Hand-over after the visit to the pipe fabricator

They weld flanges and branches onto heavy pipe with a robot and turn the pipe on loose rollers, which slip. They need a single-axis through-bore welding positioner for 3000 kg, with a travelling tailstock and two pipe supports. We expect to sell 60 a year.

**Work**
- Pipe of 100 to 300 mm, passing right through both ends; 1.2 to 3.8 m between chuck faces.
- Flanges up to 1.2 m across must swing over the bed, between the supports.
- 3000 kg with fixtures, up to 100 mm off centre.
- At least 4 turns a minute, and 400° without a stop.
- Play at the rim of a 1.2 m flange: 0.5 mm at most.
- The tailstock goes from the longest job to the shortest in 30 s.
- They want to lay any pipe in the machine and push it endways by hand before it is gripped.

**Cell**
- Floor space 7 m by 1.1 m. Work axis 1050 mm up, to suit the robot.
- M16 floor anchors, in pairs 250 mm apart.
- Their standard chuck: 610 mm, 360 mm bore, six M12 on a 396 mm circle.
- The robot cabinet has two free servo axes, 400 V, 4 kW together.
- Weld current 450 A, continuous. None of it may pass through bearings.
- Spatter, grinding dust, 40 °C, two shifts.
- The hall crane lifts 3.2 t and must also place the machine.
- Emergency stops to ISO 13850, within reach from both sides of the bed; 25 mm finger gaps between jaws and supports, to ISO 13854.

**Money and shop**
They will pay about €80,000, so it should cost us no more than €50,000 to build. We are a plate and welding shop with some machining. Our largest mill travels 3 m, and our lathe takes 500 mm. Long milling sent outside would eat the margin.

## Design

## What the pipe asks of the machine

The weight is 3000 × 9.81 = 29.4 kN. At 100 mm off centre it asks 2943 N m of the driven end. Each chuck carries half, 14.7 kN, at jaws that stand well ahead of their pedestal. The bore must stay open at both ends, so nothing may sit on the axis. With two servo axes free, one turns the headstock and one moves the tailstock. The tail chuck idles, and the supports are set by hand.

## Choices that shape the layout

| Question | Taken | Weighed against it | Why that loses |
|---|---|---|---|
| Turning | Offset reducer, pinion on a toothed slewing ring | Reducer on the axis | It needs a bore over 300 mm and 2943 N m. The ring's 2.5:1 cuts the reducer's share to 2943 / (2.5 × 0.97) = 1214 N m, and a closed standard unit will do |
| Tail travel | Rack and pinion | 40 × 10 ball screw | 2.6 m in 30 s needs 520 rpm; over a 3.5 m span a 40 mm bar in simple end bearings whirls near 400. A steeper lead cures that, but the bar still sags 7 mm |
| Straight rails | Loose milled strips, bedded in epoxy | Milling the welded bed | The bed is 6 m long and our mill travels 3 m; outside work costs the margin |
| Steadying | Ball units on 45° wedges | Rollers | Rollers carry more, but pipe pushed endways drags across them |
| Weld return | Insulated slip ring and brushes | Clamp on the work | It must be moved for each job, and a forgotten clamp sends current through the bearings |

## A straight bed from a crooked frame

Two 100 × 200 × 10 box beams run the length, on feet about 1 m apart. The frame is welded and straightened to within 2 mm. Four seat strips, the longest 2920 mm, are milled with shoulders for rails, bars and rack. They are lined up on jack screws in 5 mm of epoxy paste. Together with the head pad they are held by 68 M10 screws once it is hard.

The tail chuck overhangs its carriage. With jaws at x = 1380 and block rows at 875 and 1075, the front pair carries 14.7 × 505 / 200 = 37 kN, or 18.6 kN a block from the work alone, against 38. The tailstock's own weight adds to it, and a pipe heavy at this end could bring up to twice as much: the worst share must be worked out, and larger blocks fitted if it asks for them. The 18.6 kN at mid-span bends a beam by about 0.07 mm. Two 20 × 80 ribs stiffen the carriage plate. I estimate that the chuck drops 0.3 mm under half the payload, still to be tested.

## Turning 3000 kg round an open bore

A 3 kW motor drives a 171:1 cycloidal reducer. Its 48-tooth pinion of module 5 meshes with 120 teeth on the ring, so the whole ratio is 427.5.

- Torque: 1568 × 2.5 × 0.97 = 3800 N m rated, against 2943. The motor needs 2943 / 427.5 = 6.9 N m before losses, and has 14.3.
- Speed: 2000 / 427.5 = 4.7 rpm.
- Holding: the motor's brake has 40 N m.
- Tooth force: 3800 / 0.3 = 12.7 kN rated. The pinion is case-hardened and ground, and the ring's teeth are induction-hardened and ground.

The reducer plate slides in a channel milled in one set-up with the ring's seat. Two jack screws set the mesh, and four M16 clamp it.

## Moving the tailstock

A 1 kW motor and a 100:1 gearbox turn a 40-tooth pinion of module 3: 20 rpm × 377 mm is about 125 mm/s. The gearbox gives 320 / 0.06 = 5.3 kN. About 600 kg moves, so 0.5 m/s² takes 300 N plus the drag of the seals.

The buffer posts must stop the 10 kN peak. Each post is weakest at its 45 mm cable hole: 10 kN × 65 mm on a section 35 wide and 30 thick gives 124 MPa, in S235. Its foot brings 10 kN × 100 mm onto the cross member's 8 mm wall, which has yet to be worked out. A proximity switch acts 35 mm before the rear buffer, and an ultrasonic sensor 60 mm before the first support's bumpers.

## Supports set by hand

Each support rides on four blocks and is locked by four levers. A 25 kN self-locking screw jack lifts the table 300 mm, guided by four 30 mm rods. Half the payload asks an estimated 8 N m at the handwheel. One turn gives 5 / 6 = 0.83 mm, so going from 100 to 300 mm pipe takes about 85 turns.

Horns on the carriage and a striker on the second support hold the supports off the jaws. Each is longer than the finger gap asks by 50 mm, a buffer's whole length; without that, a hard push on the rubber would close the gap. With the rubber pressed flat, 25 mm stays open at the head chuck, and 27 mm between the tail chuck's open jaws and the first support's handwheel.

## Keeping weld current out of the balls

At each spindle the turning race is clamped between two laminate rings, and the chuck plate's bolts pass it in sleeves into a bronze slip ring. Two 250 A brushes take the current off. The head's leads hang free inside the closed headstock and have 50 mm² each. The tail's lie in a closed chain, where heat stays, and have 95 mm². All end on a copper bar, and a 120 mm² link runs from there to the socket. Motor, encoder, switch, control and earth cables share the chain, which has a radius of 200 mm.

Pipe lying on bare supports would pass current through their balls into the frame. So each wedge stands on 3 mm of laminate, and flanged bushes keep its four M8 screws off it. Half the payload pushes a wedge outward with 7.4 kN. With the screws pulled to 15 kN each and friction taken as 0.15, it holds (60 + 7.4) × 0.15 = 10.1 kN when new. Laminate creeps, and below 10.4 kN a screw the wedge slides, so each shoe needs a fixed stop, insulated like its screws, which isn't in the model yet.

## Pieces and how they are made

At 60 a year nothing pays for a die, so cut plate and standard sections do most of the work.

| Pieces | Material | Process | What it asks of the shape |
|---|---|---|---|
| Beams, cross members | S355 box section | Saw, weld, tap | No milled faces on the frame |
| Seat strips, clamp and guard bars | S235 flat | Mill, drill | Under 3 m long |
| Pedestals, support stands | S235 plate | Plasma, weld, then mill | 2 mm to mill off at each flat seat |
| Carriage, tables, chuck plates | S355 plate | Plasma, mill | Chuck plates, 670 mm, are too wide for the lathe |
| Covers, sheet guards | DC01 sheet; 304 for hatch and round covers | Laser, bend or roll | Mostly 2 mm |
| Rotation pinion | 16MnCr5 | Turn, hob, harden, grind | |
| Slip rings | Phosphor bronze | Sand-cast, mill | |
| Insulators, brush holders | Phenolic laminate | Mill | Flat sheet |

Slewing rings, chucks, motors, reducers, rails, blocks, rack, jacks, ball units and chain are bought.

## Lining up, then closing up

1. Weld and paint the frame; bed the strips; fit rails, bars and rack, and run on the blocks.
2. Bolt on supports and carriage, then the tailstock and its drive.
3. Stand the headstock on its spacers. Its reducer and motor have gone in piece by piece through a 320 × 365 mm hatch, its reducer plate and pinion from the front.
4. Grind the 7 mm spacers and shift the pedestals, 1.5 mm each way in their bolt holes, until the chucks are in line at both ends of the travel. Bolt down, then ream for dowels.
5. Pull cables and close the covers.

For service, the skirt under the head chuck comes off to reach brushes and teeth, and the rail covers come off to grease the blocks.

## Check against the brief

| Target | Verdict |
|---|---|
| 3000 kg, 100 mm off centre | Met by the drive: 3800 N m against 2943. Grip of the jaws and load on the slewing rings to be tested; worst load on the carriage's blocks to be worked out |
| Pipe 100 to 300 mm | Met: jaws open to 350, bore 360 |
| 1.2 to 3.8 m between chucks | Met: 1.01 to 4.36 m between the switches |
| 1.2 m swing | Met between the supports: 1.39 m. Over a parked support it is about 0.72 m, with its wedges off |
| 4 rpm, 400° | Met: 4.7 rpm, 720° |
| 0.5 mm play | To be tested: the mesh gives 0.06 × 600 / 300 = 0.12; runout and reducer add to it |
| Travel in 30 s | Met: 2600 / 125 = 21 s, once the supports are parked by hand |
| Lay any pipe in before gripping | Missed above about 1.5 t, and above about 4.1 m, the most between the jaws: longer pipe must be threaded through a chuck. Pushing 3000 kg by hand: missed if ball friction is 0.02, as 29.4 / 0.707 × 0.02 = 0.83 kN; it needs a winch or pusher |
| 7 × 1.1 m | Met: 6.40 m with the tailstock right back, 0.97 m |
| Axis, anchors, chuck | Met: 1050; 250 apart; 396 circle |
| Two axes, 400 V, 4 kW | Met: 3 + 1 kW |
| 450 A, none through bearings | Brushes and socket are rated for 500 A; lead temperatures to be tested. None through bearings: met only while the laminate is clean, under the wedges and at the spindles, where it is 2 mm thick and the brushes shed copper dust; dust barriers to be drawn |
| Dust, 40 °C, two shifts | Sealed blocks, covered rails, closed chain; life to be tested. Heat of motor and leads in the closed headstock to be worked out, with cooling if needed |
| 3.2 t crane | Met by estimate: 2.7 t |
| Emergency stops | Met only near the headstock, one for each side; missed along the rest of the bed |
| 25 mm finger gaps | Met: 25 mm at the head chuck and 27 mm at the tail chuck, with the rubber pressed flat |
| €50,000 | Not costed. Served by bedded strips, an idle tail chuck and hand-set supports |

The trade-offs are mine. A pair of 11 kN balls at 45° bears 15.5 kN, so two supports hold 3000 kg only if it is shared evenly, with no reserve. Heavy pipe stays on the crane until the chucks grip. Grinding dust can bridge the 3 mm of laminate under a wedge and let weld current into the frame, so its edges must be wiped clean. Wiping gets forgotten: this stays open until the sheet is wider or shielded. The full lift takes 360 turns. The tailstock has no stop button of its own and relies on the robot's pendant.

The model that follows has none of the changes below. It can't be released until all five points are settled.

1. Fit balls and jacks that let either support bear the whole pipe: 29.4 / (2 × 0.707) = 20.8 kN a ball, 29.4 kN a jack. Wedges and tables must be worked out again for it, with an insulated stop for each shoe.
2. Run a pull-wire emergency stop along each side of the bed; find a height that clears flanges and slings.
3. Cost the machine with all this in it.
4. Ask the buyer whether pipe over 4.1 m may be threaded through a chuck.
5. Settle the loads, heat, dust and hand push left open above.

design.py (build123d, millimetres) builds the pieces and their assembly, and ends with product, the parts list, where each made piece names the folder of its shop programs. Its other words: bodies: what moves as one, the first standing still; joins: how the copies of a body hold; joints: a tree, each at 0 in the pose drawn; stops: copies that meet at the end of a range; couples: gears, screws, belts and cables; springs: their two ends; cables: drawn only; order: each copy with the way it comes from, and how far; show: about six seconds of the product at work; stands: false if it is held, hung or bolted down; mounted: what a wall, door or bench holds; carries: the load of its use; yearly: how many are made in a year; spec: the ratings, loads, sizes and flows of such a product; drives: what moves each axis; tools: tool points with their payload. Part 1 of 6:

FILE: design.py
"""Single-axis through-bore welding positioner for 3000 kg, with a travelling tailstock and two pipe supports."""
from functools import cache
from math import acos, cos, degrees, pi, radians, sin, sqrt, tan

from build123d import *


# ================================================================ sizes
# X runs from the tail end of the bed to the headstock; the rack lies on the -Y side.
PITCH = {4: 0.7, 5: 0.8, 6: 1, 8: 1.25, 10: 1.5, 12: 1.75, 16: 2}
CORE = {4: 3.3, 5: 4.2, 6: 5, 8: 6.8, 10: 8.5, 12: 10.2, 16: 14}
CLEAR = {4: 4.5, 5: 5.5, 6: 6.6, 8: 9, 10: 11, 12: 13.5, 16: 17.5}
HEAD_D = {4: 7, 5: 8.5, 6: 10, 8: 13, 10: 16, 12: 18, 16: 24}
KEY_AF = {4: 3, 5: 4, 6: 5, 8: 6, 10: 8, 12: 10, 16: 14}
COUNTERBORE = {6: (11, 7), 8: (15, 9), 10: (18, 11), 12: (20, 13), 16: (26, 17)}  # diameter, depth
UP, DOWN, FORE, AFT, FAR, NEAR = (0, 0, 1), (0, 0, -1), (1, 0, 0), (-1, 0, 0), (0, 1, 0), (0, -1, 0)
SIDES = (-1, 1)
SHEET, PLATE, THICK = 2, 15, 20
DOWEL_D, RACE_DOWEL_L, BASE_DOWEL_L, LEAD_IN = 10, 30, 35, 0.5
DOWEL_DEEP = 14  # a pedestal's dowels stand on a shoulder, over a vent
FACING = 2  # milled off a welded plate where something bears on it
NIPPLE_D, NIPPLE_THREAD = 6, 5.5  # DIN 71412 A, M6x1


def grid(xs, ys):
    return [(x, y) for x in xs for y in ys]


def corners(x, y):
    return grid((-x, x), (-y, y))


def polar(r, angles):
    return [(r * cos(radians(a)), r * sin(radians(a))) for a in angles]


def spaced(count, first=0):
    return [first + 360 * k / count for k in range(count)]


def on(z, points):
    return [(x, y, z) for x, y in points]


# ---- bed
BED_L = 5985
BEAM_W, BEAM_H, BEAM_R, BEAM_Y, BEAM_Z = 100, 200, 15, 310, 145
BEAM_WALL = 10
BEAM_IN, BEAM_OUT = BEAM_Y - BEAM_W / 2, BEAM_Y + BEAM_W / 2
BEAM_BOTTOM, BEAM_TOP = BEAM_Z - BEAM_H / 2, BEAM_Z + BEAM_H / 2
CAP_T, CAP_HOLES = 10, [(0, -50), (0, 50)]
CROSS_W, CROSS_H, CROSS_WALL, CROSS_R, CROSS_TOP = 100, 80, 8, 12, 140
PAN_X, PAN_L, PAN_COUNT, PAN_HALF, PAN_LIP = 60, 1090, 5, 203, 22
CROSS_XS = [PAN_X + PAN_L * k for k in range(PAN_COUNT + 1)] + [5900]
PAN_SCREW_X, PAN_SCREW_Y = 25, 160
# Nothing long is welded to the beams, and the frame is straightened to within 2. Seat strips and head pad are milled as loose pieces,
# lined up on jack screws in a bed of epoxy paste, and screwed down once that is hard; the jack screws then come out
BEDDING_T, BEDDING_W = 5, BEAM_W - 2 * BEAM_R
SEAT_IN, SEAT_W, SEAT_L, SEAT_T, SEAT_Z = 207, 160, 5560, 20, BEAM_TOP + BEDDING_T
SEAT_JOINT = 2920  # each strip is in two lengths, for the travel of the portal machine; rails and bars bridge the joint
SEAT_XS = {"tail": (0, SEAT_JOINT), "head": (SEAT_JOINT, SEAT_L)}
SEAT_SCREW_XS = [first + 400 * k for first in (80, SEAT_JOINT + 80) for k in range(7)] + [SEAT_JOINT - 80]
SEAT_SCREW_Y, SEAT_SCREW_FLOOR, SEAT_JACK = 25, 6, (30, 31)  # from the beam's middle; steel under a head; a jack screw's place beside them
SHOULDER_H, RAIL_ROOM = 3, 4  # rails, rack and bars lie against milled shoulders; a groove is that much wider than what lies in it
SEAT_OUT, STRIP_TOP = SEAT_IN + SEAT_W, SEAT_Z + SEAT_T
SEAT_TOP = STRIP_TOP - SHOULDER_H
PAD_X, PAD_END, PAD_HALF, PAD_TOP = 5565, 5970, 352, SEAT_Z + THICK
PAD_SCREW_XS, PAD_JACK_XS = (5640, 5765, 5855, 5940), (5600, 5885)
PAD_HOLES = grid((5690, 5830), (-220, 220))  # hold it while it is milled
BAR_Y, BAR_W, BAR_TOP, BAR_HOLES = 253, 20, 305, grid([60 + 440 * k for k in range(7)], [0])
GUARD_W, GUARD_T = 70, 5  # a fixed strip over the rack
RAIL_X, RAIL_L, RAIL_Y, RAIL_W, RAIL_H, RAIL_PITCH = 20, 2760, 300, 28, 26, 80  # size 30 profile rail
RAIL_HOLES = [20 + RAIL_PITCH * k for k in range(35)]
RAIL_SEAT = 14
RAIL_XS = [RAIL_X + RAIL_L * k + x for k in range(2) for x in RAIL_HOLES]
BLOCK_L, BLOCK_W, BLOCK_H, BLOCK_HOLES, BLOCK_THREAD = 97, 60, 42, corners(20, 20), 13
BLOCK_PORT = (42, BLOCK_W / 2 - 1, 24)  # grease port in the outer side of an end cap, reached with a rail cover off
BLOCK_EDGES = {-1: RAIL_Y - BLOCK_W / 2, 1: RAIL_Y - BLOCK_W / 2 - 1}  # of their milled seats: the rack side's blocks lie against theirs
SLED_Z = SEAT_TOP + BLOCK_H - FACING  # underside of all that rides on the rails
SLED_TOP, SLED_HALF = SLED_Z + THICK, 335
RACK_MODULE, RACK_X, RACK_L, RACK_SIDE = 3, 190, 3900, 29
RACK_XS, RACK_SCREW_Y = [250 + 125 * k for k in range(31)], -227
FLAG_X, FLAG_L, FLAG_T, FLAG_H, FLAG_HOLES = 55, 60, 8, 16, (-20, 20)
SEAT_MID = SEAT_Z + SEAT_T / 2
POST_W, POST_T, POST_H, BUFFER_Z = 80, 30, 125, 240  # posts and strikers bear the travel drive's peak force
BUFFER_D, BUFFER_L, BUFFER_STUD = 40, 50, 15
TAIL_POST, HEAD_POST = (58, 150), (5512, -11)  # x of the face that carries the buffer, y

# ---- feet
FOOT_XS, FOOT_Y = (115, 1000, 2000, 3000, 4000, 5000, 5920), 427
FOOT_L, FOOT_W, FOOT_R, ANCHOR_D, ANCHORS = 310, 115, 20, 18, [(-125, 0), (125, 0)]  # for M16 floor anchors
LUG_W, LUG_FRONT, LUG_BACK = 150, -35, 130
STUD_D, STUD_PITCH, STUD_L, STUDS = 30, 2, 88, [(-47, 0), (47, 0)]
DIMPLE_D, DIMPLE_DEEP, STUD_SOCKET = 24, 3, 19  # a hold-down screw goes through each levelling screw
GUSSET_H, NOSE_AT, NOSE_R, EYE_D = 88, (-27, 21), 27, 24

# ---- covers of the bed
COVER_IN, COVER_OUT, COVER_TOP, COVER_LIP, COVER_R = 270, 375, 354, 14, 10
COVER_L, COVER_COUNT, SEAM = 1000, 5, 0.5
END_T = 3
SHORT_COVER_L = PAD_X - END_T - COVER_L * COVER_COUNT
COVER_SCREW_X, COVER_SCREW_YS, COVER_SCREW_ZS = 15, (302, 338), (275, 305)
COVER_PIN_Y, COVER_PIN_D = 340, 4
BRACKET_T, BRACKET_W, BRACKET_R, BRACKET_IN, BRACKET_SCREWS = 6, 80, 8, 292, (-28, 28)
CORNER_T, CORNER_LEG = 30, 26
CORNER_HOLES = [*((y, 334) for y in COVER_SCREW_YS), *((355, z) for z in COVER_SCREW_ZS)]
END_PLATE_HOLES = [(s * y, z) for s in SIDES for y, z in CORNER_HOLES]
CAP_SCREWS = [(s * BEAM_Y, BEAM_Z + z) for s in SIDES for _, z in CAP_HOLES]
HEAD_PLATE_HOLES = [(s * 150, SEAT_MID) for s in SIDES]

# ---- cable chain
CHAIN_Y, CHAIN_W, CHAIN_H, CHAIN_R, CHAIN_WALL, CHAIN_SKIN = 25, 140, 62, 200, 12, 8
LOOP_X, CHAIN_MOVING_END, CHAIN_FIXED_END, END_LINK_L, END_LINK_W = 35, 315, 5500, 80, 150
CHAIN_SCREW_YS = [CHAIN_Y + s * 66 for s in SIDES]
LID_SEAM, LINK_NOSE, LINK_PINS, LUG_RECESS = 87, 130, grid([115], (-22, 22)), (12, 32)  # of an end link, from its end
TROUGH_HALF, TROUGH_TOP = 87, 240
CHAIN_LOW = CROSS_TOP + 2 * SHEET + CHAIN_H / 2  # middles of its two runs
CHAIN_HIGH = CHAIN_LOW + 2 * CHAIN_R
MAST_T, MAST_TOP_X, MAST_FOOT_X, MAST_TOE, CHEEK_W = 6, 230, 298, 415, 58
MAST_TOP = CHAIN_HIGH - CHAIN_H / 2
MAST_SCREWS = grid((378, 402), (0, 70))
MAST_NOTCH = (378, -18)  # its foot is cut back from here, so that the drive plate can slide out of mesh
MAST_CHAIN_SCREWS = grid((272, 302), CHAIN_SCREW_YS)
WINDOW_W, WINDOW_YS = 46, (61, HEAD_POST[1])  # cable ways through the chain's end and its bracket
TOP_WINDOW, FOOT_WINDOW = (284, 46), (338, 36)  # middle x, length
LANES = ((45, 12), (57, 9), (65.5, 5), (72, 5), (78.5, 5))  # y and diameter of the chain's cables: power, encoder, limit switch, control, earth
WELD_LEAD_D, WELD_WAYS, WELD_WAY_D = 18.5, (-11, 11), 45  # two return leads of 95 mm2 lie beside them, and pass the head's buffer post
WELD_LANES = [(WINDOW_YS[1] + y, WELD_LEAD_D) for y in WELD_WAYS]
GROMMETS, GROMMET_D = grid(WINDOW_YS, [CHAIN_LOW]), 50
PAN_HOLES = grid((PAN_SCREW_X, PAN_L - PAN_SCREW_X), (-PAN_SCREW_Y, PAN_SCREW_Y))
PAN_CHAIN_HOLES = grid([PAN_L - PAN_SCREW_X], CHAIN_SCREW_YS)
CROSS_HOLES = corners(PAN_SCREW_X, PAN_SCREW_Y) + grid([-PAN_SCREW_X], CHAIN_SCREW_YS)

# ---- pedestals: x = 0 is the front of the upright, +x toward the chuck
AXIS_Z, TAIL_X, HEAD_X = 1050, 1125, 5665
BOX_DEEP, BOX_HALF, BOX_TOP, UPRIGHT_TOP, RIB_TOP, RIB_FOOT_X, RIB_TOP_X = 285, 250, 838, 1408, 1403, -148, -79
RIB_NOTCH = 7  # where a rib's top meets the upright
BOX_IN = BOX_HALF - PLATE
SPACER_T = 7  # each pedestal stands on two spacers, which are ground at assembly until the chuck axes are in line
BASE_GAP = SPACER_T - 2 * FACING
HEAD_BASE_Z, TAIL_BASE_Z = PAD_TOP + BASE_GAP, SLED_TOP + BASE_GAP
HEAD_Z, TAIL_Z = HEAD_BASE_Z + THICK, TAIL_BASE_Z + THICK
PORT_X, HEAD_PORT_Z, TAIL_PORT_Z, PORT_D, PORT_COVER_D, PORT_SCREWS = -145, 419, 461, 180, 222, polar(102.5, spaced(4))
# width, lower and upper edge of the opening and of its cover; the cover's screws; the height of the frame under it; the length of its keyholes
TAIL_HATCH = dict(opening=(284, 446, 777), cover=(324, 413, 799), screws=grid((-151, 151), (436, 787)), proud=0, keyhole=12)
HEAD_HATCH = dict(opening=(320, 430, 795), cover=(350, 410, 820), screws=grid((-140, 140), (420, 808)), proud=THICK, keyhole=0)  # its frame makes room for the motor
HATCH_RADII = dict(opening=20, cover=8)
TOP_HOLES, TOP_HOLE_D, VENTS, VENT_D = grid([-71], (-184, 184)), 48, grid([-263], (-228, 228)), 4
EAR_ZS, EAR_HOLE, EAR_HOLE_D = (950, 1150), (-47, 279), 20
BASE_X, BASE_L, BASE_HALF = -135, 300, 320
HEAD_BASE_XS, TAIL_BASE_XS = (BASE_X - BASE_L / 2, BASE_X + BASE_L / 2), (-BOX_DEEP, 0)
HEAD_BOLTS, HEAD_DOWELS = grid((-250, -130, -10), (-290, 290)), grid([-70], (-290, 290))
TOE_L, TOE_HALF, TOE_R = 60, 140, 15  # the tail's base and the carriage reach out under the chuck, where a drill gets at their dowels from above
TAIL_BOLTS, TAIL_DOWELS = grid((-235, -145, -55), (-200, 200)), grid([40], (-120, 120))
BASE_HOLE_D, SPACER_WAY_D = 19, 14  # round bolts and dowels: a pedestal shifts 1.5 each way before it is dowelled
HEAD_SPACER_YS, TAIL_SPACER_YS, SPACER_ROOM = (260, BASE_HALF), (150, BOX_HALF), 5  # their milled seats are that much larger
HEAD_CABLE_HOLES, TAIL_CABLE_HOLE, CABLE_HOLE_D = grid([BASE_X], (-66, 22)), (BASE_X, WINDOW_YS[1]), 70
HEAD_TERMINAL, TAIL_TERMINAL, TERMINAL_HOLES = (-150, -170), (-150, 100), [(-30, 0), (30, 0)]
HEAD_EARTHS, EARTH_STUD_AT, EARTH_STUD_L = [(-150, 110), (-45, -125)], (205, 355), 14  # two lugs on the head's base, and the frame's stud on its back
PANEL_Z, PANEL_W, PANEL_H, PANEL_T, PANEL_OPENING, PANEL_SCREWS = 355, 350, 100, 3, (320, 60), corners(165, 40)
SOCKET_D, WELD_SOCKET_D, STOP_D = 25, 32, 22  # M25x1.5 and M32x1.5 sockets, 22 mm button
SOCKET_YS = {"Weld": 135, "Rotation power": 90, "Rotation encoder": 45, "Travel power": -45, "Travel encoder": -90, "Signal": -135}
POLES = {"Rotation power": 6, "Rotation encoder": 12, "Travel power": 8, "Travel encoder": 9, "Signal": 16}  # no plug fits another's socket
STOPS_AT = grid((-205, 205), [650])  # emergency stops on the head's back, one for each side of the bed, 200 below the largest pipe
STOP_PLATE_W, STOP_PLATE_H, STOP_PLATE_T, STOP_SCREWS, STOP_WAY_D = 56, 80, 3, [(0, -32), (0, 32)], 34
SENSOR_AT, SENSOR_D, SENSOR_L, SENSOR_PROUD, SENSOR_NUT_T = (-610, -150), 18, 70, 15, 4  # it looks from the tail's upright at the first support

# ---- spindles: z = 0 is the front of the upright, +z toward the chuck, +x up
DISC_R, BORE_R = 355, 200
PILOT_DEEP, PILOT_PLAY, CHUCK_PLAY = 2, 0.05, 0.3  # play on the diameter; chuck plate and chuck are trued before their bolts are tightened
RACE_R, RACE_BALL_D, INNER_TOP, OUTER_R, OUTER_LOW = 250, 20, 63, 290, 23  # four-point slewing ring
INNER_BOLTS, INNER_DOWELS = polar(220, spaced(16)), polar(220, spaced(2, 101.25))
RACE_DOWEL_WAY_D = 11  # in the fixed race: its pilot alone centres it, and the dowels clock it for its screws
OUTER_BOLTS = polar(272, spaced(16, 11.25))
# The turning race is clamped between two laminate rings, by bolts that pass it in sleeves from the chuck plate into the slip ring:
# chuck and slip ring are one conductor, which touches neither balls, teeth nor frame
INSULATOR_IN, INSULATOR_R, INSULATOR_T, INSULATOR_PLAY = 254, 293, 2, 0.3
BOLT_SLEEVE, BOLT_SLEEVE_HOLE_D, OUTER_BOLT_SINK = (12.3, 14.3, 55), 14.5, 15  # bore, outside, length
RACE_PORT_ANGLES, RACE_PORT_R, RACE_PORT_D = (-33.75, 33.75), BORE_R + 0.5, 4  # grease ports in the fixed race, reached through the bore from behind
GUARD_R, GUARD_FRONT, GUARD_SCREW_R = 335, 72, 344
SKIRT_HALF, SKIRT_LOW, SKIRT_R = 228, COVER_TOP + 2 - AXIS_Z, 40  # it passes over the end plate
SKIRT_FRONT_T = 3  # it stands 7 off the pinion
HEAD_GUARD_ARC, TAIL_GUARD_ARC = 140, 161  # half the angle of each guard's round wall
SKIRT_TOP, SKIRT_GAP = -250, 1.5  # the skirt comes off under the chuck, for the brushes and the teeth
GUARD_SCREWS = polar(GUARD_SCREW_R, (-120, -60, 0, 60, 120))
SKIRT_FLANGE_XS, SKIRT_SCREW_XS, SKIRT_SCREW_Y = (-650, -280), (-336, -578), 238
SKIRT_SCREWS = grid(SKIRT_SCREW_XS, (-SKIRT_SCREW_Y, SKIRT_SCREW_Y))
HOOD_XS, HOOD_HALF, HOOD_BRIM, HOOD_BRIM_X, HOOD_SCREWS = (-475, -322), 110, 132, -345, grid((-360, -460), (-122, 122))  # over the tail's brushes
FACE_Z, FACE_T, FACE_BORE_R = 75, 25, 184  # the chuck plate
FACE_TOP = FACE_Z + FACE_T
OUTER_TOP, CHUCK_BACK = FACE_Z + PILOT_DEEP - INSULATOR_T, FACE_TOP - PILOT_DEEP
CHUCK_R, CHUCK_BORE_R, CHUCK_FRONT = 305, 180, 200
CHUCK_BOLTS = polar(198, [a + s * 15 for a in spaced(3, 60) for s in SIDES])
BAND_R, BAND_T, BAND_FRONT, NOTCH_ANGLE, NOTCH_Z = 306, 3, 160, 19, 110
BAND_SCREWS = polar(321, (0, 75, 105, 180, 255, 285))
KEY_Z, KEY_D, KEY_ANGLES = 133, 44, (90, 270)
SCROLL_IN, SCROLL_OUT, SCROLL_BACK, JAW_BACK = 212, 290, 150, 168
SPIRAL_R, SPIRAL_TURNS, SPIRAL_PITCH, SPIRAL_W, SPIRAL_H, JAW_TEETH_W = 286, 5.75, 12, 5.5, 6, 30
KEY_TEETH, CROWN_TEETH, BEVEL_IN, BEVEL_OUT, BEVEL_PRESSURE = 12, 168, 228, 264, 25
JAW_W, JAW_NOSE, JAW_HEEL, JAW_STEPS = 46, 35, 303, [(82, 310), (127, 260), (172, 222)]  # outer radius and height of each step
JAW_SCREWS, JAW_SEAT = [(58, 0), (104, 0), (150, 0)], 210
TENON_R, TENON_W, TENON_H, JAW_TONGUE_H = 127, 19, 6, 3  # tongue and cross tenon between master and top jaw, as in ISO 3442
HEEL_FROM, HEEL_TOP, SHANK_TOP, SHANK_HOLES = 263, 216, 211, (197, 246, 287)
JAW_CLOSED, JAW_OPEN = JAW_W / 2 * tan(radians(30)) - JAW_NOSE, 140

# ---- rotation drive, all of it inside the headstock
MODULE, RING_TEETH, PINION_TEETH, REDUCER_RATIO = 5, 120, 48, 171
BACKLASH, FINE_BACKLASH = 0.15, 0.03  # off each gear's teeth: in general, and in this pair, whose mesh two jack screws set
DRIVE_X = -MODULE * (RING_TEETH + PINION_TEETH) / 2
TEETH_LOW, TEETH_TOP, PINION_LOW, OUTPUT_Z, OUTPUT_D, PINION_BORE = 26, 62, 26, 34, 204, 60
OUTPUT_BOLTS = polar(65, spaced(6))
REDUCER_D, REDUCER_FLANGE_D, REDUCER_BORE, REDUCER_FRONT, REDUCER_FLANGE_T = 240, 280, 170, 16, 22  # size 160E
REDUCER_BOLTS, REDUCER_FLANGE_Z, REDUCER_THREAD = polar(130, spaced(12, 15)), -46, 21
# The reducer plate reaches back through a window of the upright; its wings slide in a channel of the front, milled with the ring's seat
MOUNT_SIDE, MOUNT_R, MOUNT_FRONT, MOUNT_STEP_X, MOUNT_PILOT_L, MOUNT_RELIEF_D, MOUNT_ROOM = 278, 110, 13, 90, 28, 243, 4
MOUNT_BOLTS, MOUNT_HOLE_D, WING_XS = grid((-117, 7), (-168, 168)), 18, (-MOUNT_SIDE / 2, MOUNT_SIDE / 2 - MOUNT_R)
CHANNEL_HALF, CHANNEL_R, CHANNEL_XS = 188, 8, (WING_XS[0] - 10, WING_XS[1] + 10)
ADAPTER_Z = REDUCER_FLANGE_Z - REDUCER_FLANGE_T
SPIGOT_L, SEAL_Z, SEAL_GROOVE_W, SEAL_BORE, SEAL_CORD = 9, 4.5, 4, 165.2, 3  # O-ring 165 x 3
MOTOR_SEAL_D, MOTOR_SEAL_DEEP = 125, 2.3  # groove for an O-ring 122 x 3 under the motor's flange
FILL_ANGLES, FILL_D, FILL_CORE, FILL_THREAD, FILL_PLUG_L = (60, 240), 10, 9, 11, 8  # M10x1 ports that vent and fill the reducer
# flange, corner, length, cap, bolt circle, bolt, flange thickness, pilot, shaft, shaft length, key (width, height, length)
BIG_MOTOR = dict(side=180, corner=17, length=180, cap=32, circle=200, bolt=12, flange=18, pilot=114.3, shaft=35, reach=79, key=(10, 8, 50))
SMALL_MOTOR = dict(side=110, corner=5.5, length=130, cap=25, circle=130, bolt=8, flange=12, pilot=95, shaft=19, reach=45, key=(6, 6, 28))
INPUT_L = 15  # of a reducer's first gear, beyond the motor's shaft

# ---- weld return: two brushes on a slip ring at each spindle, and a busbar in the headstock
SLIP_IN, SLIP_R, SLIP_LOW, SLIP_SCREWS, SLIP_THREAD = 256, 296, 2, polar(272, spaced(8)), 14
LIP_R, LIP_LOW, LIP_TOP = 308, 20, OUTER_LOW  # keeps the teeth's grease off the track
SLIP_SEAT = OUTER_LOW - INSULATOR_T
HEAD_BRUSH_ANGLES, TAIL_BRUSH_ANGLES = (152, 208), (171, 189)
BRUSH_W, BRUSH_T, BRUSH_Z, BRUSH_END, BRUSH_SCREW = 50, 16, 3, 351, (333, 0)
HOLDER_IN, HOLDER_OUT, HOLDER_HALF, POCKET_END, POCKET_R, BRUSH_PLAY, LID_T = 312, 388, 40, 376, 9, 0.2, 3
HOLDER_TOP, HOLDER_SCREWS = BRUSH_Z + BRUSH_T + BRUSH_PLAY, [(352, -33), (352, 33)]
SPRING_D, SPRING_WIRE, SPRING_SINK, SPRING_FREE, SPRING_COILS = 12, 1.4, 8, 45, 10  # 39 N; they are slack before a worn brush's lug meets the lip
SPRING_L = POCKET_END - BRUSH_END + SPRING_SINK
CABLE_LUG_T, CABLE_LUGS = 4, {50: (18, 15, 34), 95: (19, 18, 40), 120: (26, 22, 42)}  # palm; by mm2: its width, the barrel's diameter and its end
HEAD_LEAD_D, HEAD_RETURN_HOLES, RETURN_HOLE_D = 13, grid([-450], (210, -210)), 24  # the head's short leads of 50 mm2 hang in open air; their holes
TAIL_RETURN_HOLES, TAIL_RETURN_D = grid([-440], (70, -70)), 40  # for the leads that come through the chain
BUSBAR_X, BUSBAR_L, BUSBAR_W, BUSBAR_T, BUSBAR_HOLDS = -590, 290, 30, 12, grid((-55, 55), [0])  # behind the head's upright, in line with the hatch
BUSBAR_TAPS, BUSBAR_TURNS = grid((125, -125, -13, 13, -90), [0]), (0, 180, -90, -90, -90)  # lugs of the head's leads, the tail's and the link
STANDOFF_AF, STANDOFF_H, STANDOFF_THREAD, LINK_D = 30, 30, 12, 20  # the link to the socket has 120 mm2

# ---- carriage and travel drive
CARRIAGE_X, CARRIAGE_FRONT, CARRIAGE_SEAM_X, SEAM_DEEP = 360, 1127, 712, 1
HORN_X, HORN_IN = 1480, 272  # the horns keep the first support's handwheel 25 clear of the open jaws, even with its bumpers pressed flat
CARRIAGE_BLOCKS = grid((420, 875, 1075), (-RAIL_Y, RAIL_Y))  # four of them under the pedestal
CARRIAGE_EARTH, EARTH_THREAD = (460, LANES[4][0]), 12  # a lug under the plate
KEEL_XS, KEEL_Y, KEEL_H = (610, 1120), 150, 80  # two ribs under the plate, against the chuck's overhang
TRAVEL_AT, TRAVEL_TEETH, TRAVEL_RATIO, MESH_SHIFT = (505, -150), 40, 100, 26
RACK_LINE = TRAVEL_AT[1] - RACK_MODULE * TRAVEL_TEETH / 2
DRIVE_PLATE_L, DRIVE_PLATE_W, DRIVE_SLOTS, DRIVE_SLOT_L, PINION_HOLE_D = 240, 200, grid((-105, 105), (-72, 0, 72)), 6, 132
GEARBOX_Z = SLED_TOP + THICK
GEARBOX_D, GEARBOX_FLANGE_T, GEARBOX_PILOT, GEARBOX_H, GEARBOX_BOLTS = 179, 36, 140, 123, polar(82, spaced(16, 11.25))
TRAVEL_SHAFT_D, TRAVEL_FACE, TRAVEL_HUB_D, TRAVEL_HUB_L, TRAVEL_KEY = 40, 28, 65, 66, (12, 8, 63)
TRAVEL_PINION_Z = SEAT_TOP + 1
PUSH_L, PUSH_W, PUSH_GAP, PUSH_HOLDS, PUSH_JACKS, PUSH_SCREW_L = 200, 25, 10, (-85, -25, 25, 85), (-55, 55), 45
PUSH_AT = (525, TRAVEL_AT[1] + (DRIVE_PLATE_W + PUSH_W) / 2 + PUSH_GAP)
HEAD_PUSH_X = DRIVE_X - (MOUNT_SIDE + PUSH_W) / 2 - PUSH_GAP  # the same bar stands under the reducer plate, behind the skirt
GLANDS, GLAND_D = grid((692, 732, 772), (-65, 0, 65)), 20  # M20x1.5
GREASE_AT, PLUG_SCREWS = (667, -178), grid([671], (-105, -130))  # two screws close the holes for a lubricator
GREASE_Z, GREASE_LINE_D, GREASE_HOLE_D = SEAT_TOP + 15, 4, 8
SHROUD_HALF, SHROUD_BRIM, SHROUD_LOW, SHROUD_BACK, SHROUD_EDGE = 73, 97, 243, -56, -196.5  # guard round the travel pinion
SHROUD_NOTCH, SHROUD_SCREWS = (-190, 297), grid((TRAVEL_AT[0] - 86, TRAVEL_AT[0] + 86), (-170, -100))  # the notch clears the rack guard
STRIKER_T, STRIKER_W, STRIKER_H = 30, 60, 92
TAIL_STRIKER = (CARRIAGE_X + 20, TAIL_POST[1])
TAB_T, TAB_X, TAB_LEG_END, TAB_END, TAB_IN, TAB_OUT, TAB_LOW = 4, 290, 356, 382, -90, -160, 238
TAB_SCREWS, SWITCH_X, SWITCH_D, SWITCH_L = grid([371], (-104, -132)), 307, 12, 50
SWITCH_GAP = 2  # set by its nuts, of the 4 that it senses
SWITCH_TIP = FLAG_T + SWITCH_GAP - SEAT_IN

# ---- supports: x = 0 is their middle
SUPPORT_XS, TABLE_ZS, WEDGE_YS = (2570, 4105), (680, 928), (175, 75)  # as set: place, underside of the table, middle of the wedges
SUPPORT_HALF, SUPPORT_BLOCKS = 120, corners(65, RAIL_Y)
STAND_X, STAND_TOP_HALF, STAND_FOOT_HALF, DECK_Z = 98, 210, 232, 505
DECK_TOP = DECK_Z + THICK
STAND_H = DECK_Z - SLED_TOP
SLOT_W, SLOT_H, SLOT_UP, SLOT_R = 244, 40, 88, 15
RODS, ROD_D, ROD_L, ROD_THREAD, ROD_WASHER_D, ROD_WASHER_T = corners(45, 170), 30, 488, 24, 40, 10
ROD_SINK, ROD_SCREW_SINK = 6, 7.5  # each rod stands in a bored socket of the table, under an M12 screw with a low head
SLEEVE_D, SLEEVE_UP, SLEEVE_DOWN, SLEEVE_FLANGE_D, SLEEVE_FLANGE_T, SLEEVE_SCREWS = 40, 60, 40, 70, 8, polar(27.5, spaced(3))
BUSH_D, BUSH_L = 34, 30  # wrapped bronze bush 30 x 34 x 30
ROD_WAY_D, SCREW_WAY_D = 46, 50
JACK_H, JACK_FOOT_T, JACK_BOLTS, WORM_Y, WORM_Z, WORM_D = 130, 12, grid((-48, 48), (-48, 85)), 45, 52, 16
JACK_RATIO, JACK_LEAD, SCREW_D, SCREW_L, SCREW_HEAD_T, SCREW_HEAD_BOLTS = 6, 5, 26, 440, 12, polar(38, spaced(4))  # Tr26x5
WHEEL_D, WHEEL_RIM, WHEEL_X, WHEEL_HUB_L, WHEEL_KEY = 160, 24, -112, 26, (5, 5, 20)
TABLE_L, TABLE_W, TABLE_HOLES = 200, 500, grid((-65, 65), [s * (50 + 25 * k) for s in SIDES for k in range(7)])
TABLE_LOWEST = DECK_TOP + JACK_H + SCREW_HEAD_T
TABLE_HIGHEST = DECK_TOP - SLEEVE_DOWN + ROD_L - ROD_SINK
SHOE_L, SHOE_W, SHOE_HOLES, SHOE_SLOT_L, SHOE_SLOT_W = 155, 80, corners(65, 25), 13, 10.5
# Weld current must not pass from the wedges into the tables: laminate lies under each shoe, and flanged bushes keep its screws off it
WEDGE_SHEET_T, WEDGE_SHEET_RIM, SHOE_WASHER = 3, 5, (8.4, 24, 2)
SHOE_BUSH = dict(bore=8.3, shank=10.3, reach=17, flange=26, thick=3)
WEDGE_SIDE, WEDGE_WALL, WEDGE_R, WEDGE_LOW, WEDGE_H = 80, 6, 9, 15, 88
WEDGE_PLATE_YS = (-39, 31)  # along the slope, from the ball unit
BALL_SEAT = (0, -2, WEDGE_LOW + WEDGE_SIDE / 2 - 2)  # on the 45 degree face
BALL_WAY = (0, -sqrt(0.5), sqrt(0.5))
BALL_AF, BALL_BODY, BALL_D, BALL_PROUD, BALL_STUD = 55, 37, 38, 10, 20  # a pair bears 15.5 kN: heavier work hangs on the crane until the chucks grip it
LEVERS, LEVER_TURNS = corners(80, BAR_Y), (-90, 70, -65, 120)
LEVER_SWINGS = (112.4, 157.1, 112, 82.4)  # from tight until the handle meets the stand
SUPPORT_GAP = 2 * (SUPPORT_HALF + BUFFER_L)
JAW_ROOM = 25  # for fingers, as in ISO 13854: the second support stops so far short of the head's jaws, even with the buffer pressed flat
PARKED_2 = HEAD_X - JAW_STEPS[0][1] - JAW_ROOM - BUFFER_L - TABLE_L / 2
REACH_XS, REACH_H = (30, HEAD_POST[0] - BUFFER_L - PARKED_2), 90  # its striker
PARKED_1 = PARKED_2 - SUPPORT_GAP


# ================================================================ features
def facing(places, way=UP):
    """Places whose z axis points that way."""
    return [Location(Plane(at, z_dir=way)) for at in places]


def shifted(offsets, points):
    return [(x + u, y + v) for x, y in offsets for u, v in points]


def drill(places, d, depth, along=DOWN):
    with Locations(*facing(places, along)):
        Cylinder(d / 2, depth, align=(Align.CENTER, Align.CENTER, Align.MIN), mode=Mode.SUBTRACT)


def seat(places, d, depth, along=DOWN):
    """A hole that fits something, with its lead-in."""
    drill(places, d, depth, along)
    with Locations(*facing(places, along)):
        Cone(d / 2 + LEAD_IN, d / 2 - LEAD_IN, 2 * LEAD_IN, align=(Align.CENTER, Align.CENTER, Align.MIN), mode=Mode.SUBTRACT)


def dowel_seat(places, through):
    """Drilled and reamed through the pedestal's base that stands over it."""
    drill(places, DOWEL_D, DOWEL_DEEP)
    with Locations(*facing(places, DOWN)), Locations((0, 0, DOWEL_DEEP)):
        Cone(DOWEL_D / 2, 0, 0.3 * DOWEL_D, align=(Align.CENTER, Align.CENTER, Align.MIN), mode=Mode.SUBTRACT)  # the drill's point
    drill(places, CLEAR[6], through)


def tap(places, size, depth, along=DOWN, blind=False):
    drill(places, size, depth, along)
    if blind:
        drill(places, CORE[size], depth + 3 * PITCH[size], along)


def counterbore(places, size, through, along=DOWN):
    drill(places, CLEAR[size], through, along)
    drill(places, *COUNTERBORE[size], along)


def countersink(places, size, through, along=DOWN):
    """For ISO 10642 heads."""
    drill(places, CLEAR[size], through, along)
    with Locations(*facing(places, along)):
        Cone(1.12 * size, 0, 1.12 * size, align=(Align.CENTER, Align.CENTER, Align.MIN), mode=Mode.SUBTRACT)


def screw_pockets(points):
    """For the screws that hold a seat strip or the head pad down."""
    drill(on(SEAT_T, points), CLEAR[10], SEAT_T)
    drill(on(SEAT_T, points), COUNTERBORE[10][0], SEAT_T - SEAT_SCREW_FLOOR)


def block(xs, ys, zs, mode=Mode.ADD):
    with Locations((sum(xs) / 2, sum(ys) / 2, sum(zs) / 2)):
        Box(*(abs(b - a) for a, b in (xs, ys, zs)), mode=mode)


def rebates(xs, ys, zs):
    """Two milled strips along x, one on each side."""
    for side in SIDES:
        block(xs, [side * y for y in ys], zs, Mode.SUBTRACT)


def outline(points, plane=Plane.XY):
    """A sketch through corners (u, v) or (u, v, radius)."""
    with BuildSketch(plane) as sketch:
        add(Face(Wire.make_polygon([p[:2] for p in points])))
        for u, v, radius in (p for p in points if len(p) == 3):
            fillet(sketch.vertices().sort_by_distance((u, v))[0], radius)
    return sketch.sketch


def mirrored(half):
    """The corners of an outline that is symmetric about u = 0."""
    return [*half, *((-p[0], *p[1:]) for p in reversed(half))]


def turn(points, mode=Mode.ADD):
    """Revolves corners (r, z) about Z."""
    revolve(outline(points, Plane.XZ), Axis.Z, mode=mode)


def tube(r_in, r_out, low, high, mode=Mode.ADD):
    turn([(r_in, low), (r_out, low), (r_out, high), (r_in, high)], mode)


def folded(line, t, radii, plane):
    """The section of sheet whose middle follows the line, with these inside radii."""
    points = [complex(*p) for p in line]
    ways = [(b - a) / abs(b - a) for a, b in zip(points, points[1:])]
    faces = []
    for side in (1, -1):
        face = [(points[0] + side * 0.5j * t * ways[0],)]
        for p, a, b, r in zip(points[1:], ways, ways[1:], radii):
            face.append((p + side * 0.5j * t * (a + b) / (1 + (b / a).real), r if side * (b / a).imag > 0 else r + t))
        face.append((points[-1] + side * 0.5j * t * ways[-1],))
        faces += face[::side]
    return outline([(p.real, p.imag, *r) for p, *r in faces], plane)


def gear(module, teeth, z, first=0, pressure=20, hobbed=False, backlash=BACKLASH):
    """Involute teeth; the first stands at that angle. Roots are round, or flat with the hob's corner radius."""
    pitch = module * teeth / 2
    base, tip, root = pitch * cos(radians(pressure)), pitch + module, pitch - 1.25 * module
    start = max(pitch - (1 if hobbed else 0.8) * module, base + 0.05)
    involute = lambda r: tan(acos(base / r)) - acos(base / r)
    half = lambda r: degrees((pi * module / 2 - backlash) / (2 * pitch) + involute(pitch) - involute(r))
    at = lambda r, a: (*polar(r, [a])[0], z)
    corner, gap = degrees(0.3 * module / root), 180 / teeth - half(start)
    edges = []
    for a in spaced(teeth, first):
        rise, fall = ([at(r, a + s * half(r)) for r in (start, pitch, tip)] for s in SIDES)
        edges += [Edge.make_three_point_arc(*rise), Edge.make_line(rise[2], fall[2]), Edge.make_three_point_arc(*fall[::-1])]
        middle = a + 180 / teeth
        down, up = ([at(start, middle + s * gap), at(root + module / 16, middle + s * (gap - 0.45 * corner)), at(root, middle + s * (gap - corner))] for s in SIDES)
        if hobbed:
            edges += [Edge.make_three_point_arc(*down), Edge.make_line(down[2], up[2]), Edge.make_three_point_arc(*up[::-1])]
        else:
            edges.append(Edge.make_three_point_arc(down[0], at(root, middle), up[0]))
    return Face(Wire(edges))


def hexagon(across_flats, z):
    with BuildSketch(Plane.XY.offset(z)) as sketch:
        RegularPolygon(across_flats / 2, 6, major_radius=False)
    return sketch.sketch


def keyway(shaft_d, key, middle, length=None):
    """Room for a parallel key on the +x side: half in the shaft, half in the hub."""
    w, h, key_l = key
    half = (length or key_l) / 2
    block((shaft_d / 2 - 0.6 * h, shaft_d / 2 + 0.4 * h + 0.2), (-w / 2, w / 2), (middle - half, middle + half), Mode.SUBTRACT)


# ================================================================ bed
def box_section(w, h, wall, r, plane):
    with BuildSketch(plane) as sketch:
        RectangleRounded(w, h, r)
        RectangleRounded(w - 2 * wall, h - 2 * wall, r - wall, mode=Mode.SUBTRACT)
    return sketch.sketch


STRIP_SCREWS, PAD_SCREWS = grid(SEAT_SCREW_XS, (-SEAT_SCREW_Y, SEAT_SCREW_Y)), grid(PAD_SCREW_XS, [0])  # from a beam's middle
STRIP_JACKS, PAD_JACKS = grid([x + SEAT_JACK[0] for x in SEAT_SCREW_XS], (-SEAT_JACK[1], SEAT_JACK[1])), grid(PAD_JACK_XS, (SEAT_JACK[1] - BEAM_Y, BEAM_Y - SEAT_JACK[1]))
BEAM_HOLES = STRIP_SCREWS + PAD_SCREWS


def on_beams(points, sides=SIDES):
    return shifted([(0, side * BEAM_Y) for side in sides], points)


@cache
def make_side_beam():
    with BuildPart() as beam:
        extrude(box_section(BEAM_W, BEAM_H, BEAM_WALL, BEAM_R, Plane.YZ.offset(CAP_T)), BED_L - 2 * CAP_T)
        tap(on(BEAM_H / 2, BEAM_HOLES), 10, BEAM_WALL)
    return beam.part


@cache
def make_bedding(under):
    xs, screws = {"strips": ((CAP_T, SEAT_L), STRIP_SCREWS), "pad": ((PAD_X, PAD_END), PAD_SCREWS)}[under]
    with BuildPart() as bedding:
        block(xs, (-BEDDING_W / 2, BEDDING_W / 2), (0, BEDDING_T))
        drill(on(BEDDING_T, screws), CLEAR[10], BEDDING_T)
    return bedding.part


@cache
def make_beam_cap():
    with BuildPart() as cap:
        with BuildSketch():
            RectangleRounded(BEAM_W, BEAM_H, BEAM_R)
        extrude(amount=CAP_T)
        tap(on(CAP_T, CAP_HOLES), 6, CAP_T)
    return cap.part


@cache
def make_cross_member():
    with BuildPart() as member:
        extrude(box_section(CROSS_W, CROSS_H, CROSS_WALL, CROSS_R, Plane.XZ), BEAM_IN, both=True)
        tap(on(CROSS_H / 2, CROSS_HOLES), 6, CROSS_WALL)
    return member.part


RAIL_GROOVE, RACK_EDGE = (RAIL_Y - RAIL_W / 2, RAIL_Y + RAIL_W / 2 + RAIL_ROOM), RACK_LINE + RACK_MODULE - RACK_SIDE


BAR_GROOVE, BAR_STARTS = (BAR_Y - BAR_W / 2, BAR_Y + BAR_W / 2 + RAIL_ROOM), [RAIL_X + RAIL_L * k for k in range(2)]
BAR_SCREWS = shifted(grid(BAR_STARTS, [0]), BAR_HOLES)


def on_strip(end, places):
    start, stop = SEAT_XS[end]
    return [at for at in places if start < at[0] < stop]


def seat_holes(side, end):
    """Tapped holes of a seat strip, as (places, size, depth, along, blind)."""
    floor, middle = SEAT_TOP - SEAT_Z, SEAT_MID - SEAT_Z
    edge = [(COVER_L * k + x, side * SEAT_OUT, middle) for k in range(1, COVER_COUNT + 1) for x in BRACKET_SCREWS]
    holes = [(on(floor, grid(RAIL_XS, [side * RAIL_Y])), 8, floor, DOWN, False), (on(floor, shifted([(0, side * BAR_Y)], BAR_SCREWS)), 6, floor, DOWN, False),
             (on(SEAT_T, on_beams(STRIP_JACKS, [side])), 8, SEAT_T, DOWN, False), (edge, 6, 14, (0, -side, 0), True)]
    if side < 0:
        holes.append((on(floor, grid(RACK_XS, [RACK_SCREW_Y])), 8, floor, DOWN, False))
        holes.append(([(FLAG_X + u, -SEAT_IN, middle) for u in FLAG_HOLES], 5, 10, NEAR, True))
    return [(here, *sizes) for places, *sizes in holes if (here := on_strip(end, places))]


def seat_strip(side, end):
    """The seats of rail, rack and bar are milled in one set-up, to one level."""
    xs, zs = SEAT_XS[end], (SEAT_T - SHOULDER_H, SEAT_T)
    with BuildPart() as strip:
        block(xs, (side * SEAT_IN, side * SEAT_OUT), (0, SEAT_T))
        for groove in (RAIL_GROOVE, BAR_GROOVE):
            block(xs, [side * y for y in groove], zs, Mode.SUBTRACT)
        if side < 0:
            block(xs, (RACK_EDGE, -SEAT_IN), zs, Mode.SUBTRACT)
        screw_pockets(on_strip(end, on_beams(STRIP_SCREWS, [side])))
        for holes in seat_holes(side, end):
            tap(*holes)
    return strip.part


@cache
def make_rack_seat():
    return seat_strip(-1, "tail")


@cache
def make_plain_seat():
    return seat_strip(1, "tail")


@cache
def make_head_rack_seat():
    return seat_strip(-1, "head")


@cache
def make_head_plain_seat():
    return seat_strip(1, "head")


def at_head(points):
    """From the head pedestal's x and y to the bed's."""
    return [(HEAD_X - x, -y) for x, y in points]


PAD_EDGE_HOLES = [(PAD_X, y, THICK / 2) for y, _ in HEAD_PLATE_HOLES]
HEAD_SEAT_EDGE, TAIL_SEAT_EDGE = HEAD_SPACER_YS[0] - SPACER_ROOM, TAIL_SPACER_YS[0] - SPACER_ROOM


@cache
def make_head_pad():
    with BuildPart() as pad:
        block((PAD_X, PAD_END), (-PAD_HALF, PAD_HALF), (0, THICK))
        rebates((PAD_X, PAD_END), (HEAD_SEAT_EDGE, PAD_HALF), (THICK - FACING, THICK))
        tap(on(THICK, at_head(HEAD_BOLTS)), 16, THICK)
        dowel_seat(on(THICK - FACING, at_head(HEAD_DOWELS)), THICK)
        drill(on(THICK, at_head(HEAD_CABLE_HOLES)), CABLE_HOLE_D, THICK)
        drill(on(THICK, PAD_HOLES), CLEAR[8], THICK)
        screw_pockets(on_beams(PAD_SCREWS))
        tap(on(THICK, PAD_JACKS), 8, THICK)
        tap(PAD_EDGE_HOLES, 6, 12, FORE, blind=True)
    return pad.part


BAR_H = BAR_TOP - SEAT_TOP


@cache
def make_clamp_bar():
    """The lock levers of the supports bear on its milled top."""
    with BuildPart() as bar:
        block((0, RAIL_L), (-BAR_W / 2, BAR_W / 2), (0, BAR_H))
        countersink(on(BAR_H, BAR_HOLES), 6, BAR_H)
    return bar.part


@cache
def make_guard_bar():
    with BuildPart() as bar:
        block((0, RAIL_L), (-BAR_W / 2, BAR_W / 2), (0, BAR_H - GUARD_T))
        drill(on(BAR_H - GUARD_T, BAR_HOLES), CLEAR[6], BAR_H - GUARD_T)
    return bar.part

@cache
def make_rack_guard():
    """Bright drawn flat; the lock levers on the rack's side bear on it, over the guard bars."""
    with BuildPart() as guard:
        block((RAIL_X, RAIL_X + 2 * RAIL_L), (-BAR_W / 2, GUARD_W - BAR_W / 2), (0, GUARD_T))
        countersink(on(GUARD_T, BAR_SCREWS), 6, GUARD_T)
    return guard.part


POST_HOLE, POST_WAY = (0, BUFFER_Z - CROSS_TOP), (0, CHAIN_LOW - CROSS_TOP)


@cache
def make_buffer_post():
    with BuildPart() as post:
        block((-POST_W / 2, POST_W / 2), (0, POST_H), (0, POST_T))
        tap(on(POST_T, [POST_HOLE]), 10, POST_T)
        drill(on(POST_T, [POST_WAY]), WELD_WAY_D, POST_T)
    return post.part


FLAG_SCREWS = on(FLAG_T, grid(FLAG_HOLES, [0]))


@cache
def make_limit_flag():
    with BuildPart() as flag:
        block((-FLAG_L / 2, FLAG_L / 2), (-FLAG_H / 2, FLAG_H / 2), (0, FLAG_T))
        countersink(FLAG_SCREWS, 5, FLAG_T)
    return flag.part


@cache
def make_foot_plate():
    with BuildPart() as foot:
        with BuildSketch():
            RectangleRounded(FOOT_L, FOOT_W, FOOT_R)
        extrude(amount=PLATE)
        drill(on(PLATE, ANCHORS), ANCHOR_D, PLATE)
        drill(on(PLATE, STUDS), DIMPLE_D, DIMPLE_DEEP)
        tap(on(PLATE, STUDS), 10, PLATE)
    return foot.part


@cache
def make_foot_lug():
    with BuildPart() as lug:
        block((-LUG_W / 2, LUG_W / 2), (LUG_FRONT, LUG_BACK), (0, THICK))
        drill(on(THICK, STUDS), STUD_D, THICK)  # M30x2
    return lug.part


@cache
def make_foot_gusset():
    """Its eye takes a lifting shackle."""
    back = FOOT_Y - BEAM_OUT
    with BuildPart() as gusset:
        with BuildSketch():
            with BuildLine():
                nose = Vector(NOSE_AT)
                slope = Vector(back, GUSSET_H) - nose
                leave = degrees(acos(slope.X / slope.length) + acos(NOSE_R / slope.length))
                under = 180 + degrees(acos((NOSE_AT[0] - LUG_FRONT) / NOSE_R))
                arc = CenterArc(nose, NOSE_R, leave, under - leave)
                Polyline(arc @ 1, (LUG_FRONT, 0), (back, 0), (back, GUSSET_H), arc @ 0)
            make_face()
        extrude(amount=THICK)
        drill(on(THICK, [NOSE_AT]), EYE_D, THICK)
    return gusset.part


def channel_line(middle, half, height):
    return [(middle - half + SHEET / 2, height), (middle - half + SHEET / 2, SHEET / 2), (middle + half - SHEET / 2, SHEET / 2), (middle + half - SHEET / 2, height)]


PAN_LINE = channel_line(0, PAN_HALF, PAN_LIP)
TROUGH_LINE = channel_line(CHAIN_Y, TROUGH_HALF, TROUGH_TOP - CROSS_TOP - SHEET)


@cache
def make_floor_pan():
    with BuildPart() as pan:
        extrude(folded(PAN_LINE, SHEET, (SHEET, SHEET), Plane.YZ.offset(SEAM)), PAN_L - 2 * SEAM, dir=FORE)
        drill(on(SHEET, PAN_HOLES + PAN_CHAIN_HOLES), CLEAR[6], SHEET)
    return pan.part


@cache
def make_chain_trough():
    with BuildPart() as trough:
        extrude(folded(TROUGH_LINE, SHEET, (SHEET, SHEET), Plane.YZ.offset(SEAM)), PAN_L - 2 * SEAM, dir=FORE)
        drill(on(SHEET, PAN_CHAIN_HOLES), CLEAR[6], SHEET)
    return trough.part


COVER_LINE = [(COVER_OUT - SHEET / 2, BEAM_TOP), (COVER_OUT - SHEET / 2, COVER_TOP - SHEET / 2), (COVER_IN + SHEET / 2, COVER_TOP - SHEET / 2), (COVER_IN + SHEET / 2, COVER_TOP - COVER_LIP)]
COVER_RADII = (COVER_R, SHEET)


def cover_screws(xs, out=0):
    """Places on the top and on the side of a rail cover, or that far inside it."""
    return on(COVER_TOP - out, grid(xs, COVER_SCREW_YS)), [(x, COVER_OUT - out, z) for x, z in grid(xs, COVER_SCREW_ZS)]


def rail_cover(length):
    top, side = cover_screws([s * (length / 2 - COVER_SCREW_X) for s in SIDES])
    with BuildPart() as cover:
        extrude(folded(COVER_LINE, SHEET, COVER_RADII, Plane.YZ), length / 2 - SEAM, both=True)
        drill(top, CLEAR[5], SHEET)
        drill(side, CLEAR[5], SHEET, NEAR)
        drill(on(COVER_TOP, grid((100 - length / 2, 0, length / 2 - 100), [COVER_PIN_Y])), COVER_PIN_D, SHEET)
    return cover.part


@cache
def make_rail_cover():
    return rail_cover(COVER_L)


@cache
def make_short_rail_cover():
    return rail_cover(SHORT_COVER_L)


BRACKET_OUT, BRACKET_TOP = COVER_OUT - SHEET, COVER_TOP - SHEET
BRACKET_LINE = [(BRACKET_OUT - BRACKET_T / 2, BEAM_TOP), (BRACKET_OUT - BRACKET_T / 2, BRACKET_TOP - BRACKET_T / 2), (BRACKET_IN, BRACKET_TOP - BRACKET_T / 2)]
BRACKET_HOLES = cover_screws((-COVER_SCREW_X, COVER_SCREW_X), SHEET)
BRACKET_FEET = [(x, BRACKET_OUT, SEAT_MID) for x in BRACKET_SCREWS]
CORNER_COVER_HOLES = cover_screws([0], SHEET)
CORNER_END_HOLES = [(CORNER_T / 2, y, z) for y, z in CORNER_HOLES]


@cache
def make_cover_bracket():
    with BuildPart() as bracket:
        extrude(folded(BRACKET_LINE, BRACKET_T, [BRACKET_R], Plane.YZ), BRACKET_W / 2, both=True)
        tap(BRACKET_HOLES[0], 5, BRACKET_T)
        tap(BRACKET_HOLES[1], 5, BRACKET_T, NEAR)
        countersink(BRACKET_FEET, 6, BRACKET_T, NEAR)
    return bracket.part


@cache
def make_corner_block():
    """Joins a rail cover to an end plate."""
    y, z = BRACKET_OUT - CORNER_LEG, BRACKET_TOP - CORNER_LEG
    with BuildPart() as corner:
        shape = [(BRACKET_OUT, STRIP_TOP), (BRACKET_OUT, BRACKET_TOP, COVER_R + 2), (BRACKET_IN, BRACKET_TOP), (BRACKET_IN, z), (y, z, 8), (y, STRIP_TOP)]
        extrude(outline(shape, Plane.YZ), CORNER_T / 2, both=True)
        tap(CORNER_COVER_HOLES[0], 5, 8, blind=True)
        tap(CORNER_COVER_HOLES[1], 5, 8, NEAR, blind=True)
        tap(CORNER_END_HOLES, 5, CORNER_T, AFT)
    return corner.part


def end_plate_outline(half, low):
    return outline(mirrored([(half, low), (half, BEAM_TOP), (COVER_OUT, BEAM_TOP), (COVER_OUT, COVER_TOP, COVER_R + SHEET)]))


@cache
def make_tail_end_plate():
    with BuildPart() as plate:
        extrude(end_plate_outline(BEAM_OUT, BEAM_BOTTOM), END_T)
        block((CHAIN_Y - TROUGH_HALF - 3, CHAIN_Y + TROUGH_HALF + 3), (CROSS_TOP - 2, COVER_TOP), (0, END_T), Mode.SUBTRACT)
        drill(on(END_T, END_PLATE_HOLES), CLEAR[5], END_T)
        drill(on(END_T, CAP_SCREWS), CLEAR[6], END_T)
    return plate.part


@cache
def make_head_end_plate():
    with BuildPart() as plate:
        extrude(end_plate_outline(BEAM_IN - 2, CROSS_TOP + 2), END_T)
        drill(on(END_T, END_PLATE_HOLES), CLEAR[5], END_T)
        drill(on(END_T, HEAD_PLATE_HOLES), CLEAR[6], END_T)
        drill(on(END_T, GROMMETS), GROMMET_D, END_T)
    return plate.part


@cache
def make_bed_end_plate():
    """Closes the bed behind the headstock."""
    with BuildPart() as plate:
        with BuildSketch():
            with Locations((0, BEAM_Z)):
                RectangleRounded(2 * BEAM_OUT, BEAM_H, BEAM_R)
        extrude(amount=END_T)
        drill(on(END_T, CAP_SCREWS), CLEAR[6], END_T)
    return plate.part


# ================================================================ pedestals
def holder_holes(angles):
    return [(x * cos(radians(a)) - y * sin(radians(a)), x * sin(radians(a)) + y * cos(radians(a))) for a in angles for x, y in HOLDER_SCREWS]


MOUNT_HOLES, HEAD_PUSH_HOLES = shifted([(DRIVE_X, 0)], MOUNT_BOLTS), grid([HEAD_PUSH_X], PUSH_HOLDS)
STANDOFF_HOLES = [(BUSBAR_X, y) for y, _ in BUSBAR_HOLDS]
HEAD_COVER_HOLES = GUARD_SCREWS + SKIRT_SCREWS
TAIL_COVER_HOLES = GUARD_SCREWS + HOOD_SCREWS
SENSOR_HOLE_D = SENSOR_D + 0.5
